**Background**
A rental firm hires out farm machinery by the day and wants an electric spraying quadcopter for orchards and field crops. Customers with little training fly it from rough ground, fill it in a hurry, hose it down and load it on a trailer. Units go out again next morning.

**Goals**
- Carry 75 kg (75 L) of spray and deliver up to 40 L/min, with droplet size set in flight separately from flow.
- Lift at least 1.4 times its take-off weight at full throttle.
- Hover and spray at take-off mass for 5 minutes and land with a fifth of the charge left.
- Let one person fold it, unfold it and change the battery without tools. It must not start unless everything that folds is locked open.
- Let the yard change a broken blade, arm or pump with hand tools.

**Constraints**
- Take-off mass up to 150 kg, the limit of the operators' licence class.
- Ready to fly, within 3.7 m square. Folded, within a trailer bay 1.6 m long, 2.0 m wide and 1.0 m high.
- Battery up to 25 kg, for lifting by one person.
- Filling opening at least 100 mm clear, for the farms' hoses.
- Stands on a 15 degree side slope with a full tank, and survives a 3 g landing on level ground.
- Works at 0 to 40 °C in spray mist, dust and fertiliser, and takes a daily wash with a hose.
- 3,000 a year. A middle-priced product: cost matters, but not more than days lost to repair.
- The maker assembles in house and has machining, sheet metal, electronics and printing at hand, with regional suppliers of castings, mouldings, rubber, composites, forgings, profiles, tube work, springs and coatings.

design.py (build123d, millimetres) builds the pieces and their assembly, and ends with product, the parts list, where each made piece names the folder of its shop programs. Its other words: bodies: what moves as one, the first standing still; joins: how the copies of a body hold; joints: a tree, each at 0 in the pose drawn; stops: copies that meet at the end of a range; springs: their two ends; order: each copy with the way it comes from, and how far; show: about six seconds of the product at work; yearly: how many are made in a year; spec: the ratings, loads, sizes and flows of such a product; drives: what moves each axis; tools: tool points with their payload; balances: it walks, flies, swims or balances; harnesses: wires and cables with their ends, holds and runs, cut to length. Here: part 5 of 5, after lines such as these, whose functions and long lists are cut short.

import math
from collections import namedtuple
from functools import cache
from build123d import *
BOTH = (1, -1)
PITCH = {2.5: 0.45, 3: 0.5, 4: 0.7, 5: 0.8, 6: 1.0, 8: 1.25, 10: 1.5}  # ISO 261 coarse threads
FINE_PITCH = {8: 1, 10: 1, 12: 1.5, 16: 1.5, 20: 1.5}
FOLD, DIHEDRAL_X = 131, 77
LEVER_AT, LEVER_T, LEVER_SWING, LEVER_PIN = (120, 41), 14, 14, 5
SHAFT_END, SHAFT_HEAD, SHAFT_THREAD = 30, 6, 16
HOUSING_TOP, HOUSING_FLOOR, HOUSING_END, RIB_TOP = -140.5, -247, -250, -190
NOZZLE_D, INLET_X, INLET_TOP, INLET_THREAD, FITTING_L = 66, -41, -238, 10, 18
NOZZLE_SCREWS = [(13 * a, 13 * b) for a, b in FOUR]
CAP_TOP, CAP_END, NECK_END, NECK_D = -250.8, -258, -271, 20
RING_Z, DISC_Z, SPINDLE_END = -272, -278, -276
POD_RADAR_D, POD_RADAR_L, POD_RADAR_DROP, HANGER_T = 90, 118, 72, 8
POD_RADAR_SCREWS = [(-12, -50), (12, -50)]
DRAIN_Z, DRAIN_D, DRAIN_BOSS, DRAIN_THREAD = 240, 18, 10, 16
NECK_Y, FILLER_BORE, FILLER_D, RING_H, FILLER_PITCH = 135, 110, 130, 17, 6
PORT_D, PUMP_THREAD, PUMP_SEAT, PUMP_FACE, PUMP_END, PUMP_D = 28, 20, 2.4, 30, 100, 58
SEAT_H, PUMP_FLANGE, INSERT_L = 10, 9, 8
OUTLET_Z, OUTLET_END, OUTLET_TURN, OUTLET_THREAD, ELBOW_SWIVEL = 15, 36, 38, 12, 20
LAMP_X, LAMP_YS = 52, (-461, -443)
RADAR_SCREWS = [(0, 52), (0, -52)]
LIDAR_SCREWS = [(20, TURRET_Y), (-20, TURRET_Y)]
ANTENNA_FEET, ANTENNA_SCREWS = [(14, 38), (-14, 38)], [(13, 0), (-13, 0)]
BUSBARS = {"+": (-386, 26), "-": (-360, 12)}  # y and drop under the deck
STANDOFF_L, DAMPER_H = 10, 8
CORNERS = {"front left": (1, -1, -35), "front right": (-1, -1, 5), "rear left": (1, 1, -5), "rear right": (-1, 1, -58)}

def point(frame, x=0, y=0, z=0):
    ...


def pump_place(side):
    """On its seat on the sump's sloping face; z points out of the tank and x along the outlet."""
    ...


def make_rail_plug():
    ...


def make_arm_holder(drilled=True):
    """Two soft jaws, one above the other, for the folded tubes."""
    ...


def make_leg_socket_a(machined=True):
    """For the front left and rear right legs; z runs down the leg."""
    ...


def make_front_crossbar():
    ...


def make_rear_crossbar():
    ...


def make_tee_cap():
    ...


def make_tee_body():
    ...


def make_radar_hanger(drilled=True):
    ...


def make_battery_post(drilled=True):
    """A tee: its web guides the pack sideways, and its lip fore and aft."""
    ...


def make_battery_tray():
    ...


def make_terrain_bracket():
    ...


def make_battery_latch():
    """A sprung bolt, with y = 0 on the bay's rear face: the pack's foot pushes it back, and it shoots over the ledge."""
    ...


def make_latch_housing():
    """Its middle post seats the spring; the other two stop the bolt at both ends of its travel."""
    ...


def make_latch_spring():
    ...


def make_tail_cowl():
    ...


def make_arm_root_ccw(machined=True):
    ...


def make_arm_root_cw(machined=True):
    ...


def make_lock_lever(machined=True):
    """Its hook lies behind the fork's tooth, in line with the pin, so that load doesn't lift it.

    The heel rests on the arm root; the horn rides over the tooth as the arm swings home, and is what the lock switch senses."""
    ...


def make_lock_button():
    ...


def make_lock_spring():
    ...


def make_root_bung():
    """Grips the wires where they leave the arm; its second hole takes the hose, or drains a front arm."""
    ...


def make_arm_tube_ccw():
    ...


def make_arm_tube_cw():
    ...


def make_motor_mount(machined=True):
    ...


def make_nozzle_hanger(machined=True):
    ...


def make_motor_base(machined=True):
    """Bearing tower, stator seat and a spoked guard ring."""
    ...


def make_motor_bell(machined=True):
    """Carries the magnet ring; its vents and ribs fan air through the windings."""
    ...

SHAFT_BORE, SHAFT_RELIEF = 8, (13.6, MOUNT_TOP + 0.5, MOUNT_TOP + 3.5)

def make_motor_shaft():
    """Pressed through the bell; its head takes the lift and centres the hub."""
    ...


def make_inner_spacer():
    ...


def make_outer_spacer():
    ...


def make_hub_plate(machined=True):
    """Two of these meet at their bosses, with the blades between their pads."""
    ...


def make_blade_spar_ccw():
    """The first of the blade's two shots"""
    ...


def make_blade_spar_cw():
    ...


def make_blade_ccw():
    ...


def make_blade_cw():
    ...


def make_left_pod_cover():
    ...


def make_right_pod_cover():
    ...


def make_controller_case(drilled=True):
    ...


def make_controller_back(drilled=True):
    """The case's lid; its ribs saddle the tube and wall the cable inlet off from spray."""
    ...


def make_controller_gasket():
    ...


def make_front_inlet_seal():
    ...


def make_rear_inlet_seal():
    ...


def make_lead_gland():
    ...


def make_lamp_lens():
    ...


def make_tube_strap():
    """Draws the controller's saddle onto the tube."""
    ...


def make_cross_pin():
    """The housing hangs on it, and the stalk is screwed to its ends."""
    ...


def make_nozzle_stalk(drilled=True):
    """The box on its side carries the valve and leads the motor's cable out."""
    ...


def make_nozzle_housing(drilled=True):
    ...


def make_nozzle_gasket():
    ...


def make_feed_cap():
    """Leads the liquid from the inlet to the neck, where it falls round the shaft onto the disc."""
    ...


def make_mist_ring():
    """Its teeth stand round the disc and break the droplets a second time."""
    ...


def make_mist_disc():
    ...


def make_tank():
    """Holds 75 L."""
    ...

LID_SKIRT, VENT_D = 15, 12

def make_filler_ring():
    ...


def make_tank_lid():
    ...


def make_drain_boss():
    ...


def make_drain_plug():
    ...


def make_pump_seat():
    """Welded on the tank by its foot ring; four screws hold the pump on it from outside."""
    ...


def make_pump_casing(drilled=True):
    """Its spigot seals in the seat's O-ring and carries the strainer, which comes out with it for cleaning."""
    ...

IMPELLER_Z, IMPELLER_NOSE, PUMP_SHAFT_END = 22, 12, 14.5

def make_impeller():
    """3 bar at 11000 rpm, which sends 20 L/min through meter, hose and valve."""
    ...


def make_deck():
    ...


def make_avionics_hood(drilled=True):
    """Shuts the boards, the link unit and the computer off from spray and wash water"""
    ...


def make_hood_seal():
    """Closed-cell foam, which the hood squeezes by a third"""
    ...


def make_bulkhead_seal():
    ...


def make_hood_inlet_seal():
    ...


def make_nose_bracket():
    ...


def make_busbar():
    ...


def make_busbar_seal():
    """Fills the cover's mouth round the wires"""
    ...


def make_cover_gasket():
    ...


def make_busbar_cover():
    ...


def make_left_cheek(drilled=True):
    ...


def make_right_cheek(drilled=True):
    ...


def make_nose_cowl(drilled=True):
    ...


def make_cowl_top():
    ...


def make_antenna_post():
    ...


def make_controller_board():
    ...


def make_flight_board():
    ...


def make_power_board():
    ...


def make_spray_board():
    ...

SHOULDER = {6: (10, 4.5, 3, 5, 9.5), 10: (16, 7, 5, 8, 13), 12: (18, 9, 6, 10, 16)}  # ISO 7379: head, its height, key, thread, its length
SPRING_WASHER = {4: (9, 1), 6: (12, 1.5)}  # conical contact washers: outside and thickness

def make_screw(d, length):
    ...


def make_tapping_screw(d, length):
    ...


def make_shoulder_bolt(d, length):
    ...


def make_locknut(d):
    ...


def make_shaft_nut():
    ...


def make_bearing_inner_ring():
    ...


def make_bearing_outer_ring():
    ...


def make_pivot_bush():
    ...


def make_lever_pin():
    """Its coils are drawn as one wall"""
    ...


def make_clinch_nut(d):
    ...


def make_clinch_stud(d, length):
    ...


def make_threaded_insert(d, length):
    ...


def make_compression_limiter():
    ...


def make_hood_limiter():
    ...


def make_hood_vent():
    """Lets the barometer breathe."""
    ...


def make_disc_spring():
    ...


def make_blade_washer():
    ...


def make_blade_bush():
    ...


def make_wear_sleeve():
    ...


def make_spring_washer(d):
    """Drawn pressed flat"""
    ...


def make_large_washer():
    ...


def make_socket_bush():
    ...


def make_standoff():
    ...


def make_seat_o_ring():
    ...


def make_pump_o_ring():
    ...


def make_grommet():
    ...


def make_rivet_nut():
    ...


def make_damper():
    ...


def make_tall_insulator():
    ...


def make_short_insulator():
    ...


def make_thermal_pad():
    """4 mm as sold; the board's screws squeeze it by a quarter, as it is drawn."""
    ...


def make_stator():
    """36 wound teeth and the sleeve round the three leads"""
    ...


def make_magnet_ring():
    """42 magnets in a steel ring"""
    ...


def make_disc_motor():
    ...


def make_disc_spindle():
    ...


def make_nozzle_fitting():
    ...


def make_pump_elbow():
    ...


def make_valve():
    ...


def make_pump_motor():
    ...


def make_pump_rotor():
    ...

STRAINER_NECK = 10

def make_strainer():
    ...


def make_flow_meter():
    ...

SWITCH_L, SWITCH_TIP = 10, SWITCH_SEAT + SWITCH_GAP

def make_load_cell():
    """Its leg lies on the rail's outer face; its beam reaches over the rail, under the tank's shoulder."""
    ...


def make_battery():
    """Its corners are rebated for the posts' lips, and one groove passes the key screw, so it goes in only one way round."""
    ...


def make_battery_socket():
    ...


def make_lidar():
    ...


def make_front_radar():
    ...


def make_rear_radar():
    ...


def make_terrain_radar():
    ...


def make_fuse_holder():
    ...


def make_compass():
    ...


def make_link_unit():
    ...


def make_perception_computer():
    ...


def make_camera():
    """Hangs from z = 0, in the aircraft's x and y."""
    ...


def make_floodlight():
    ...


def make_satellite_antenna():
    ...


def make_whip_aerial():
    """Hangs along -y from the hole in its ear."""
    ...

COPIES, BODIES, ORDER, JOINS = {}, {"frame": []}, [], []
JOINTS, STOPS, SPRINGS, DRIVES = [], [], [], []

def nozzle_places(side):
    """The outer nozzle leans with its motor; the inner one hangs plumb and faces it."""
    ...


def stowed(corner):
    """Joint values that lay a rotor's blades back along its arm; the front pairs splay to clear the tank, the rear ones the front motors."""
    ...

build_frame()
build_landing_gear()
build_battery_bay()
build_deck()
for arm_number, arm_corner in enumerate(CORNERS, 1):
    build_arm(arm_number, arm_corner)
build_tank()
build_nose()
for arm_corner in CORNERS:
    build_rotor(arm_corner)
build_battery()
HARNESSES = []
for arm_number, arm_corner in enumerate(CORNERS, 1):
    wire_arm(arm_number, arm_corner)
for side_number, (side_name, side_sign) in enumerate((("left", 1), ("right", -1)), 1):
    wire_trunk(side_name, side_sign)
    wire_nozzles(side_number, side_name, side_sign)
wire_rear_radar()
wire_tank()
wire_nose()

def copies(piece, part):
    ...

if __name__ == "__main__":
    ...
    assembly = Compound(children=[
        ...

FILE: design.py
        *copies("Screw M6x45", make_screw(6, 45)),  # Screw M6x45
        *copies("Locknut M6", make_locknut(6)),  # Locknut M6
        *copies("Leg socket A", make_leg_socket_a(True)),  # Leg socket A
        *copies("Screw M6x16", make_screw(6, 16)),  # Screw M6x16
        *copies("Rear crossbar", make_rear_crossbar()),  # Rear crossbar
        *copies("Radar hanger", make_radar_hanger()),  # Radar hanger
        *copies("Screw M4x16", make_screw(4, 16)),  # Screw M4x16
        *copies("Tee body", make_tee_body()),  # Tee body
        *copies("Tee cap", make_tee_cap()),  # Tee cap
        *copies("Tapping screw 4.2x19", make_tapping_screw(4.2, 19)),  # Tapping screw 4.2x19
        *copies("Front crossbar", make_front_crossbar()),  # Front crossbar
        *copies("Rear radar", make_rear_radar()),  # Rear radar
        *copies("Battery post", make_battery_post()),  # Battery post
        *copies("Screw M5x10", make_screw(5, 10)),  # Screw M5x10
        *copies("Battery tray", make_battery_tray()),  # Battery tray
        *copies("Terrain bracket", make_terrain_bracket()),  # Terrain bracket
        *copies("Clinch stud M4x12", make_clinch_stud(4, 12)),  # Clinch stud M4x12
        *copies("Screw M5x12", make_screw(5, 12)),  # Screw M5x12
        *copies("Locknut M5", make_locknut(5)),  # Locknut M5
        *copies("Terrain radar", make_terrain_radar()),  # Terrain radar
        *copies("Locknut M4", make_locknut(4)),  # Locknut M4
        *copies("Battery socket", make_battery_socket()),  # Battery socket
        *copies("Socket bush", make_socket_bush()),  # Socket bush
        *copies("Large washer", make_large_washer()),  # Large washer
        *copies("Tail cowl", make_tail_cowl()),  # Tail cowl
        *copies("Deck", make_deck()),  # Deck
        *copies("Standoff", make_standoff()),  # Standoff
        *copies("Clinch nut M3", make_clinch_nut(3)),  # Clinch nut M3
        *copies("Clinch nut M4", make_clinch_nut(4)),  # Clinch nut M4
        *copies("Clinch nut M5", make_clinch_nut(5)),  # Clinch nut M5
        *copies("Clinch stud M3x10", make_clinch_stud(3, 10)),  # Clinch stud M3x10
        *copies("Fuse holder", make_fuse_holder()),  # Fuse holder
        *copies("Locknut M3", make_locknut(3)),  # Locknut M3
        *copies("Grommet", make_grommet()),  # Grommet
        *copies("Bulkhead seal", make_bulkhead_seal()),  # Bulkhead seal
        *copies("Busbar seal", make_busbar_seal()),  # Busbar seal
        *copies("Cover gasket", make_cover_gasket()),  # Cover gasket
        *copies("Rail plug", make_rail_plug()),  # Rail plug
        *copies("Short insulator", make_short_insulator()),  # Short insulator
        *copies("Busbar", make_busbar()),  # Busbar
        *copies("Spring washer M6", make_spring_washer(6)),  # Spring washer M6
        *copies("Spring washer M4", make_spring_washer(4)),  # Spring washer M4
        *copies("Terminal screw M6x12", make_screw(6, 12)),  # Terminal screw M6x12
        *copies("Terminal screw M4x8", make_screw(4, 8)),  # Terminal screw M4x8
        *copies("Tall insulator", make_tall_insulator()),  # Tall insulator
        *copies("Damper", make_damper()),  # Damper
        *copies("Flight board", make_flight_board()),  # Flight board
        *copies("Screw M3x6", make_screw(3, 6)),  # Screw M3x6
        *copies("Power board", make_power_board()),  # Power board
        *copies("Spray board", make_spray_board()),  # Spray board
        *copies("Link unit", make_link_unit()),  # Link unit
        *copies("Perception computer", make_perception_computer()),  # Perception computer
        *copies("Antenna post", make_antenna_post()),  # Antenna post
        *copies("Satellite antenna", make_satellite_antenna()),  # Satellite antenna
        *copies("Screw M3x8", make_screw(3, 8)),  # Screw M3x8
        *copies("Screw M4x10", make_screw(4, 10)),  # Screw M4x10
        *copies("Arm holder", make_arm_holder()),  # Arm holder
        *copies("Compression limiter", make_compression_limiter()),  # Compression limiter
        *copies("Whip aerial", make_whip_aerial()),  # Whip aerial
        *copies("Tapping screw 4.2x16", make_tapping_screw(4.2, 16)),  # Tapping screw 4.2x16
        *copies("Arm root CW", make_arm_root_cw()),  # Arm root CW
        *copies("Pivot bush", make_pivot_bush()),  # Pivot bush
        *copies("Root bung", make_root_bung()),  # Root bung
        *copies("Arm tube CW", make_arm_tube_cw()),  # Arm tube CW
        *copies("Wear sleeve", make_wear_sleeve()),  # Wear sleeve
        *copies("Screw M6x70", make_screw(6, 70)),  # Screw M6x70
        *copies("Motor mount", make_motor_mount()),  # Motor mount
        *copies("Screw M5x35", make_screw(5, 35)),  # Screw M5x35
        *copies("Screw M4x65", make_screw(4, 65)),  # Screw M4x65
        *copies("Motor base", make_motor_base()),  # Motor base
        *copies("Bearing outer ring", make_bearing_outer_ring()),  # Bearing outer ring
        *copies("Bearing inner ring", make_bearing_inner_ring()),  # Bearing inner ring
        *copies("Outer spacer", make_outer_spacer()),  # Outer spacer
        *copies("Inner spacer", make_inner_spacer()),  # Inner spacer
        *copies("Stator", make_stator()),  # Stator
        *copies("Motor bell", make_motor_bell()),  # Motor bell
        *copies("Magnet ring", make_magnet_ring()),  # Magnet ring
        *copies("Motor shaft", make_motor_shaft()),  # Motor shaft
        *copies("Shaft nut", make_shaft_nut()),  # Shaft nut
        *copies("Screw M6x20", make_screw(6, 20)),  # Screw M6x20
        *copies("Controller case", make_controller_case()),  # Controller case
        *copies("Thermal pad", make_thermal_pad()),  # Thermal pad
        *copies("Controller board", make_controller_board()),  # Controller board
        *copies("Lamp lens", make_lamp_lens()),  # Lamp lens
        *copies("Lead gland", make_lead_gland()),  # Lead gland
        *copies("Controller gasket", make_controller_gasket()),  # Controller gasket
        *copies("Controller back", make_controller_back()),  # Controller back
        *copies("Front inlet seal", make_front_inlet_seal()),  # Front inlet seal
        *copies("Screw M4x12", make_screw(4, 12)),  # Screw M4x12
        *copies("Tube strap", make_tube_strap()),  # Tube strap
        *copies("Shoulder bolt 12x80", make_shoulder_bolt(12, 80)),  # Shoulder bolt 12x80
        *copies("Locknut M10", make_locknut(10)),  # Locknut M10
        *copies("Lock spring", make_lock_spring()),  # Lock spring
        *copies("Lock lever", make_lock_lever()),  # Lock lever
        *copies("Lock button", make_lock_button()),  # Lock button
        *copies("Lever pin", make_lever_pin()),  # Lever pin
        *copies("Arm root CCW", make_arm_root_ccw()),  # Arm root CCW
        *copies("Arm tube CCW", make_arm_tube_ccw()),  # Arm tube CCW
        *copies("Nozzle hanger", make_nozzle_hanger()),  # Nozzle hanger
        *copies("Rear inlet seal", make_rear_inlet_seal()),  # Rear inlet seal
        *copies("Nozzle stalk", make_nozzle_stalk()),  # Nozzle stalk
        *copies("Valve", make_valve()),  # Valve
        *copies("Screw M3x10", make_screw(3, 10)),  # Screw M3x10
        *copies("Nozzle housing", make_nozzle_housing()),  # Nozzle housing
        *copies("Nozzle fitting", make_nozzle_fitting()),  # Nozzle fitting
        *copies("Disc motor", make_disc_motor()),  # Disc motor
        *copies("Disc spindle", make_disc_spindle()),  # Disc spindle
        *copies("Nozzle gasket", make_nozzle_gasket()),  # Nozzle gasket
        *copies("Feed cap", make_feed_cap()),  # Feed cap
        *copies("Screw M3x16", make_screw(3, 16)),  # Screw M3x16
        *copies("Mist ring", make_mist_ring()),  # Mist ring
        *copies("Mist disc", make_mist_disc()),  # Mist disc
        *copies("Screw M2.5x8", make_screw(2.5, 8)),  # Screw M2.5x8
        *copies("Cross pin", make_cross_pin()),  # Cross pin
        *copies("Tank", make_tank()),  # Tank
        *copies("Filler ring", make_filler_ring()),  # Filler ring
        *copies("Drain boss", make_drain_boss()),  # Drain boss
        *copies("Drain plug", make_drain_plug()),  # Drain plug
        *copies("Pump seat", make_pump_seat()),  # Pump seat
        *copies("Seat insert", make_threaded_insert(4, INSERT_L)),  # Seat insert
        *copies("Rivet nut", make_rivet_nut()),  # Rivet nut
        *copies("Load cell", make_load_cell()),  # Load cell
        *copies("Screw M5x16", make_screw(5, 16)),  # Screw M5x16
        *copies("Flow meter", make_flow_meter()),  # Flow meter
        *copies("Strainer", make_strainer()),  # Strainer
        *copies("Pump motor", make_pump_motor()),  # Pump motor
        *copies("Pump rotor", make_pump_rotor()),  # Pump rotor
        *copies("Pump O-ring", make_pump_o_ring()),  # Pump O-ring
        *copies("Impeller", make_impeller()),  # Impeller
        *copies("Pump casing", make_pump_casing()),  # Pump casing
        *copies("Seat O-ring", make_seat_o_ring()),  # Seat O-ring
        *copies("Pump elbow", make_pump_elbow()),  # Pump elbow
        *copies("Screw M4x45", make_screw(4, 45)),  # Screw M4x45

        *copies("Tank lid", make_tank_lid()),  # Tank lid
        *copies("Avionics hood", make_avionics_hood()),  # Avionics hood
        *copies("Hood limiter", make_hood_limiter()),  # Hood limiter
        *copies("Hood seal", make_hood_seal()),  # Hood seal
        *copies("Hood inlet seal", make_hood_inlet_seal()),  # Hood inlet seal
        *copies("Hood vent", make_hood_vent()),  # Hood vent
        *copies("Left cheek", make_left_cheek(True)),  # Left cheek
        *copies("Threaded insert", make_threaded_insert(3, 4)),  # Threaded insert
        *copies("Right cheek", make_right_cheek()),  # Right cheek
        *copies("Nose cowl", make_nose_cowl()),  # Nose cowl
        *copies("Front radar", make_front_radar()),  # Front radar
        *copies("Floodlight", make_floodlight()),  # Floodlight
        *copies("Nose bracket", make_nose_bracket()),  # Nose bracket
        *copies("Lidar", make_lidar()),  # Lidar
        *copies("Compass", make_compass()),  # Compass
        *copies("Camera", make_camera()),  # Camera
        *copies("Cowl top", make_cowl_top()),  # Cowl top
        *copies("Busbar cover", make_busbar_cover()),  # Busbar cover
        *copies("Left pod cover", make_left_pod_cover()),  # Left pod cover
        *copies("Right pod cover", make_right_pod_cover()),  # Right pod cover
        *copies("Hub plate", make_hub_plate()),  # Hub plate
        *copies("Shoulder bolt 10x30", make_shoulder_bolt(10, 30)),  # Shoulder bolt 10x30
        *copies("Blade shim", make_blade_washer()),  # Blade shim
        *copies("Blade bush", make_blade_bush()),  # Blade bush
        *copies("Disc spring", make_disc_spring()),  # Disc spring
        *copies("Blade washer", make_blade_washer()),  # Blade washer
        *copies("Blade CW", make_blade_cw()),  # Blade CW
        *copies("Blade CCW", make_blade_ccw()),  # Blade CCW
        *copies("Blade spar CW", make_blade_spar_cw()),  # Blade spar CW
        *copies("Blade spar CCW", make_blade_spar_ccw()),  # Blade spar CCW
        *copies("Battery", make_battery()),  # Battery
        *copies("Battery latch", make_battery_latch()),  # Battery latch
        *copies("Latch spring", make_latch_spring()),  # Latch spring
        *copies("Latch housing", make_latch_housing()),  # Latch housing
        *copies("Shoulder bolt 6x10", make_shoulder_bolt(6, 10)),  # Shoulder bolt 6x10
    ])


def made(material, finish, *names, **more):
    return {name: {"folder": name.lower().replace(" ", "_"), "material": material, "finish": finish, **more} for name in names}


def thread(d, start, end, male=False, pitch=None):
    return {"male": male, "d": d, "pitch": pitch or PITCH[d], "from": list(start), "to": list(end)}


def tapped(d, spots, start, end):
    return [thread(d, (x, y, start), (x, y, end)) for x, y in spots]


def unit(name, finish, grams, threads=(), **more):
    return {"bought": name, "finish": finish, "grams": grams, **({"threads": list(threads)} if threads else {}), **more}


def fastener(name):
    kind, size = name.rsplit(" ", 1)
    if kind == "Shoulder bolt":
        d, length = map(int, size.split("x"))
        *_, screw, tip = SHOULDER[d]
        return {"bought": f"ISO 7379 shoulder screw {size} M{screw}, A2", "material": "stainless steel 304", "finish": "stainless steel", "threads": [thread(screw, (0, 0, -length), (0, 0, -length - tip), True)]}
    return {"bought": {"Screw": "ISO4762", "Terminal screw": "ISO4762", "Tapping screw": "TAPPING", "Locknut": "ISO10511", "Clinch nut": "CLINCH", "Clinch stud": "STUD"}[kind] + " " + size, "material": "stainless steel 304", "finish": "stainless steel"}


def pillar_threads(d, height, socket):
    return [thread(d, (0, 0, 0), (0, 0, -4), True), thread(d, (0, 0, height), (0, 0, height - socket))]


ANODISED, PAINTED, DARK, BLUE, PALE = "black anodised", "#303234 paint", "#2e302e plastic", "#2a4fa8 plastic", "#c6beb0 plastic"
MOTOR = "frameless outrunner motor set 132 x 28, 36 rpm/V, 67 V, 5 kW rated, 10 kW peak, potted to IPX6"
DISC_MOTOR = "sealed brushless motor 43 x 65 with driver, 67 V 200 W, 18000 rpm"
PUMP_MOTOR = "canned magnetic-drive brushless pump motor with driver, 67 V 240 W, 11000 rpm"
CARBON = unit("roll-wrapped carbon fibre tube 50 x 45, cut and drilled", "#33342f plastic", 485, material="carbon fibre")

product = {
    "name": "Agricultural spraying quadcopter",
    "yearly": 3000,
    "pieces": {
        **made("aluminium 6061-T6", ANODISED, "Left rail", "Right rail", "Front beam", "Rear beam", "Tail beam", "Corner plate", "Motor mount", "Nozzle hanger", "Battery post", "Radar hanger", "Skid", "Front crossbar", "Rear crossbar", "Hub plate"),
        **made("aluminium 6061-T6", "aluminium", "Crush sleeve", "Inner spacer", "Outer spacer"),
        **made("aluminium 6061-T6", ANODISED, "Cross pin"),
        **made("aluminium 5052-H32", ANODISED, "Deck", "Nose bracket", "Terrain bracket"),
        **made("aluminium 5052-H32", "aluminium", "Battery tray"),
        **made("aluminium A380", PAINTED, "Hinge fork", "Arm root CCW", "Arm root CW", "Lock lever", "Leg socket A", "Leg socket B", "Motor base", "Controller case", "Controller back"),
        **made("aluminium A380", "#45484a paint", "Motor bell"),
        **made("stainless steel 303", "stainless steel", "Motor shaft", threads=[thread(SHAFT_THREAD, (0, 0, SHAFT_END), (0, 0, SHAFT_RELIEF[1]), True, 1.5)]),
        **made("stainless steel 304", "stainless steel", "Lock spring", "Latch spring"),
        **made("copper", "tin", "Busbar"),
        **made("PA6-GF30", "#1d1d1c plastic", "Blade CCW", "Blade CW", "Blade spar CCW", "Blade spar CW"),
        **made("PA6-GF30", DARK, "Left pod cover", "Right pod cover", "Tube strap", "Tee cap", "Tee body", "Nozzle stalk", "Nozzle housing", "Feed cap", "Battery latch", "Latch housing"),
        **made("PA6-GF30", "#8d8d88 plastic", "Mist ring"),
        **made("acetal (POM)", "#8d8d88 plastic", "Mist disc"),
        **made("PP-GF30", DARK, "Pump casing"),
        **made("PPS-GF40", DARK, "Impeller"),
        **made("HDPE", "#f0e8cc plastic", "Tank"),
        **made("HDPE", DARK, "Pump seat"),
        **made("ASA", BLUE, "Nose cowl", "Cowl top", "Tail cowl"),
        **made("ASA", PALE, "Left cheek", "Right cheek", "Antenna post"),
        **made("ASA", "#e0621c plastic", "Lock button"),
        **made("PC-ABS V0", "black plastic", "Busbar cover", "Avionics hood"),
        **made("foam", "black rubber", "Hood seal"),
        **made("PC", "clear", "Lamp lens"),
        **made("TPU", "black rubber", "Arm holder"),
        **made("rubber EPDM", "black rubber", "Root bung", "Lead gland", "Controller gasket", "Front inlet seal", "Rear inlet seal", "Rail plug", "Bulkhead seal", "Hood inlet seal", "Busbar seal", "Cover gasket"),
        **made("rubber FKM", "black rubber", "Nozzle gasket"),
        **made("FR4", "green", "Controller board", "Flight board", "Power board", "Spray board"),
        **{name: fastener(name) for name in COPIES if name.startswith(("Screw", "Terminal", "Tapping", "Locknut", "Shoulder", "Clinch"))},  # screws without a locknut have a threadlocking patch
        "Shaft nut": {"bought": "ISO4035 M16x1.5"},
        "Bearing inner ring": {"bought": "BEARING 6004"},
        "Bearing outer ring": {"bought": "BEARING 6004"},
        "Lever pin": unit("coiled pin ISO 8750 5 x 28", "stainless steel", 3, material="stainless steel 304"),
        "Stop screw": {"bought": "ISO4026 M6x12"},
        "Jam nut": {"bought": "ISO4035 M6"},
        "Threaded insert": {"bought": "INSERT M3x4"},
        "Disc spring": unit("disc spring DIN 2093 C 20 x 10.2 x 0.5", "stainless steel", 1, material="spring steel"),
        "Compression limiter": unit("flanged compression limiter for M5, 5 long", "stainless steel", 1.5, material="stainless steel 304"),
        "Dowel": unit("grooved pin DIN 1473 8 x 12", "stainless steel", 4.7, material="stainless steel 420"),
        "Wear sleeve": unit("adhesive-lined rubber shrink sleeve for a 50 mm tube, 1 x 80", "#2b2c28 rubber", 14, material="rubber EPDM"),
        "Blade shim": unit("shim washer 10.2 x 34 x 1", "stainless steel", 6.5, material="stainless steel 304"),
        "Blade bush": unit("plain bearing bush ISO 4379 10 x 14 x 14", "bronze", 9, material="phosphor bronze"),
        "Large washer": unit("washer ISO 7093 6.4 x 18 x 1.6", "stainless steel", 3, material="stainless steel 304"),
        "Socket bush": unit("rubber isolating grommet 6 x 12 x 4", "black rubber", 1.2, material="rubber EPDM"),
        **{f"Spring washer M{d}": unit(f"conical contact washer M{d}, {outside} x {thickness}", "stainless steel", thickness / 2, material="stainless steel 304") for d, (outside, thickness) in SPRING_WASHER.items()},
        "Seat insert": {"bought": f"INSERT M4x{INSERT_L}"},
        "Nozzle fitting": unit("push-in stud fitting with seal, 8 mm tube, M10 x 1", DARK, 6, [thread(INLET_THREAD, (0, 0, 0), (0, 0, -8), True, FINE_PITCH[INLET_THREAD])]),
        "Pump elbow": unit("push-in swivel elbow 45 degrees with seal, 12 mm tube, M12 x 1.5", DARK, 14, [thread(OUTLET_THREAD, (0, 0, 0), (0, 0, -8), True, FINE_PITCH[OUTLET_THREAD])]),
        "Drain boss": unit("spin-weld boss for sprayer tanks, M16 x 1.5", DARK, 3, [thread(DRAIN_THREAD, (0, 0, DRAIN_BOSS), (0, 0, 0), False, FINE_PITCH[DRAIN_THREAD])], material="HDPE"),
        "Drain plug": unit("wing plug with seal, M16 x 1.5", DARK, 4, [thread(DRAIN_THREAD, (0, 0, 0), (0, 0, 1 - DRAIN_BOSS), True, FINE_PITCH[DRAIN_THREAD])], material="PP"),
        "Standoff": {"bought": "STANDOFF M3x10"},
        "Hood limiter": unit("split-seam compression limiter for M4, 5 long", "stainless steel", 0.4, material="stainless steel 304"),
        "Hood vent": unit("self-adhesive ePTFE membrane vent, 13 mm", "white plastic", 0.1),
        "Compass": unit("potted CAN compass module, 12 V 0.3 W", "black plastic", 12),
        "Pump O-ring": {"bought": "ORING 46x2", "material": "rubber FKM"},
        "Seat O-ring": {"bought": "ORING 27.5x2.5", "material": "rubber FKM"},
        "Grommet": unit("rubber grommet for a 22 mm hole", "black rubber", 2, material="rubber EPDM"),
        "Pivot bush": unit("flanged plain bearing bush 12 x 14 x 11, PTFE-lined bronze", "bronze", 6, material="phosphor bronze"),
        "Blade washer": unit("polymer friction washer 10.2 x 34 x 1", "white plastic", 2, material="acetal (POM)"),
        "Fuse holder": unit("sealed fuse holder with leads, fuse 5 x 20, 12.5 A 125 V DC", "black plastic", 18),
        "Tie mount": unit("screw-fixed cable tie mount 12 x 24", "black plastic", 1, material="PA66"),
        "Rivet nut": unit("closed-end sealing rivet nut M4", "stainless steel", 2, tapped(4, [(0, 0)], 1, -11), material="stainless steel 316"),
        "Damper": unit("rubber vibration mount M3 8 x 8", "black rubber", 2, pillar_threads(3, DAMPER_H, 5)),
        "Tall insulator": unit("polyester busbar insulator M5 x 26, 600 V", "#a3281e plastic", 12, pillar_threads(5, BUSBARS["+"][1], 8)),
        "Short insulator": unit("polyester busbar insulator M5 x 12, 600 V", "#a3281e plastic", 7, pillar_threads(5, BUSBARS["-"][1], 8)),
        "Thermal pad": unit("self-adhesive thermal putty pad 40 x 64 x 4, 6 W/mK", "grey rubber", 30),
        "Arm tube CCW": CARBON,
        "Arm tube CW": CARBON,
        "Stator": unit(MOTOR, "copper", 1500),
        "Magnet ring": unit(MOTOR, "steel", 620),
        "Disc motor": unit(DISC_MOTOR, "aluminium", 280, tapped(3, NOZZLE_SCREWS, HOUSING_FLOOR, HOUSING_FLOOR + 7)),
        "Disc spindle": unit(DISC_MOTOR, "stainless steel", 85, tapped(2.5, [(0, 0)], SPINDLE_END, SPINDLE_END + 6)),
        "Pump motor": unit(PUMP_MOTOR, "#55534c paint", 480),
        "Pump rotor": unit(PUMP_MOTOR, "stainless steel", 120, tapped(3, [(0, 0)], PUMP_SHAFT_END, PUMP_SHAFT_END + 7)),
        "Valve": unit("solenoid valve, normally closed, push-in ports 10 and 2 x 8, 72 V 6 W", DARK, 130),
        "Filler ring": unit("spin-weld threaded neck for sprayer tanks, 130 x 6", DARK, 48, [thread(FILLER_D, (0, 0, RING_H), (0, 0, 1), True, FILLER_PITCH)], material="HDPE"),
        "Tank lid": unit("screw lid with breather valve for sprayer tanks, 130 x 6", DARK, 60, [thread(FILLER_D, (0, 0, -LID_SKIRT), (0, 0, 0), False, FILLER_PITCH)], material="PP"),
        "Strainer": unit("suction strainer M20 x 1.5, 50 mesh", "white plastic", 14, [thread(PUMP_THREAD, (0, 0, 0), (0, 0, STRAINER_NECK), True, FINE_PITCH[PUMP_THREAD])], material="PP"),
        "Flow meter": unit("two-channel electromagnetic flow meter, 2 x 20 L/min, push-in ports 12 and 10, 12 V 1 W", "#4a4842 plastic", 210),
        "Load cell": unit("side-mounted bending-beam load cell 500 N, M5 socket", ANODISED, 42),
        "Lock switch": unit("inductive proximity sensor M8 x 1, 2 mm on all metals, 12 V", "stainless steel", 8, [thread(8, (0, 0, 0), (0, 0, SWITCH_TIP), True, 1)]),
        "Battery": unit("lithium battery pack 18S 67 V 45 Ah with power button, BMS protection, thermistors, fuse, precharge and latching solid-state switch", "#8f8a80 plastic", 19000),
        "Battery socket": unit("floating blade battery connector, two contacts a pole, 100 V, 400 A without end and 700 A for 30 s, with leads", "black plastic", 420),
        "Lidar": unit("360 degree lidar, 12 V 7 W", "#b8b0a0 plastic", 420, tapped(4, [(x, 0) for x, _ in LIDAR_SCREWS], 0, 9)),
        "Front radar": unit("millimetre-wave radar, 12 V 5 W", "#a9a6a0 plastic", 240, tapped(4, RADAR_SCREWS, 0, 9)),
        "Rear radar": unit("scanning millimetre-wave radar, 12 V 10 W", "#d8c9a4 plastic", 560, [t for s in BOTH for t in tapped(4, [(x, y + POD_RADAR_DROP) for x, y in POD_RADAR_SCREWS], s * POD_RADAR_L / 2, s * (POD_RADAR_L / 2 - 10))]),
        "Terrain radar": unit("radar altimeter, 12 V 2 W", "black plastic", 85),
        "Link unit": unit("RTK receiver and radio link module with Ethernet video input and stop output, 12 V 8 W", "aluminium", 140),
        "Perception computer": unit("cased perception computer module, 24 to 100 V 15 W, with 12 V out for its sensors", "aluminium", 190),
        "Camera": unit("pilot camera, 12 V 3 W", "#3b3a34 plastic", 140),
        "Floodlight": unit("LED floodlight, 12 to 100 V 12 W", "#77736a paint", 95, tapped(4, [(0, y) for y in LAMP_YS], 0, -9)),
        "Satellite antenna": unit("helical GNSS antenna", PALE, 45, tapped(3, ANTENNA_SCREWS, 0, 7)),
        "Whip aerial": unit("2.4 GHz whip antenna", "black plastic", 35),
    },
    "bodies": BODIES,
    "joins": JOINS,
    "joints": JOINTS,
    "stops": STOPS,
    "springs": SPRINGS,
    "drives": DRIVES,
    "tools": [{"on": "Tank-1", "at": [0, -5, 565], "payload_kg": 75}],  # a full tank
    "balances": True,  # it flies
    "harnesses": HARNESSES,
    "order": ORDER,
    "show": [
        {"light": True, "seconds": 0.3},
        {"move": {drive["joint"]: 1440 for drive in DRIVES}, "seconds": 3, "steady": True},
        {"move": {joint: value + 1440 * joint.endswith("rotor") for corner in CORNERS for joint, value in stowed(corner).items()} | {f"{corner} lock": LEVER_SWING for corner in CORNERS}, "seconds": 0.8},
        *[{"move": {f"{end} {side} fold": FOLD}, "seconds": 0.6} for side in ("left", "right") for end in ("front", "rear")],
    ],
    "spec": {
        "grams": 74000,
        "volts": 67,
        "watts": 21000,
        "flows": [{"of": "water", "bar": 1.5, "in": point(pump_place(1)), "out": point(pump_place(1), OUTLET_END - 2, 0, OUTLET_Z), "bore": 6},
                  {"of": "water", "bar": 0.5, "in": point(nozzle_places(1)["outer"], INLET_X, 0, INLET_TOP - 2), "out": point(nozzle_places(1)["outer"], 5.5, 0, NECK_END + 4), "bore": 3}],
        "loads": [{"on": f"Motor mount-{k}", "newtons": 570, "way": [0, 0, 1]} for k in (1, 2, 3, 4)] + [{"on": "Tank-1", "newtons": 740, "way": [0, 0, -1]}],
    },
}
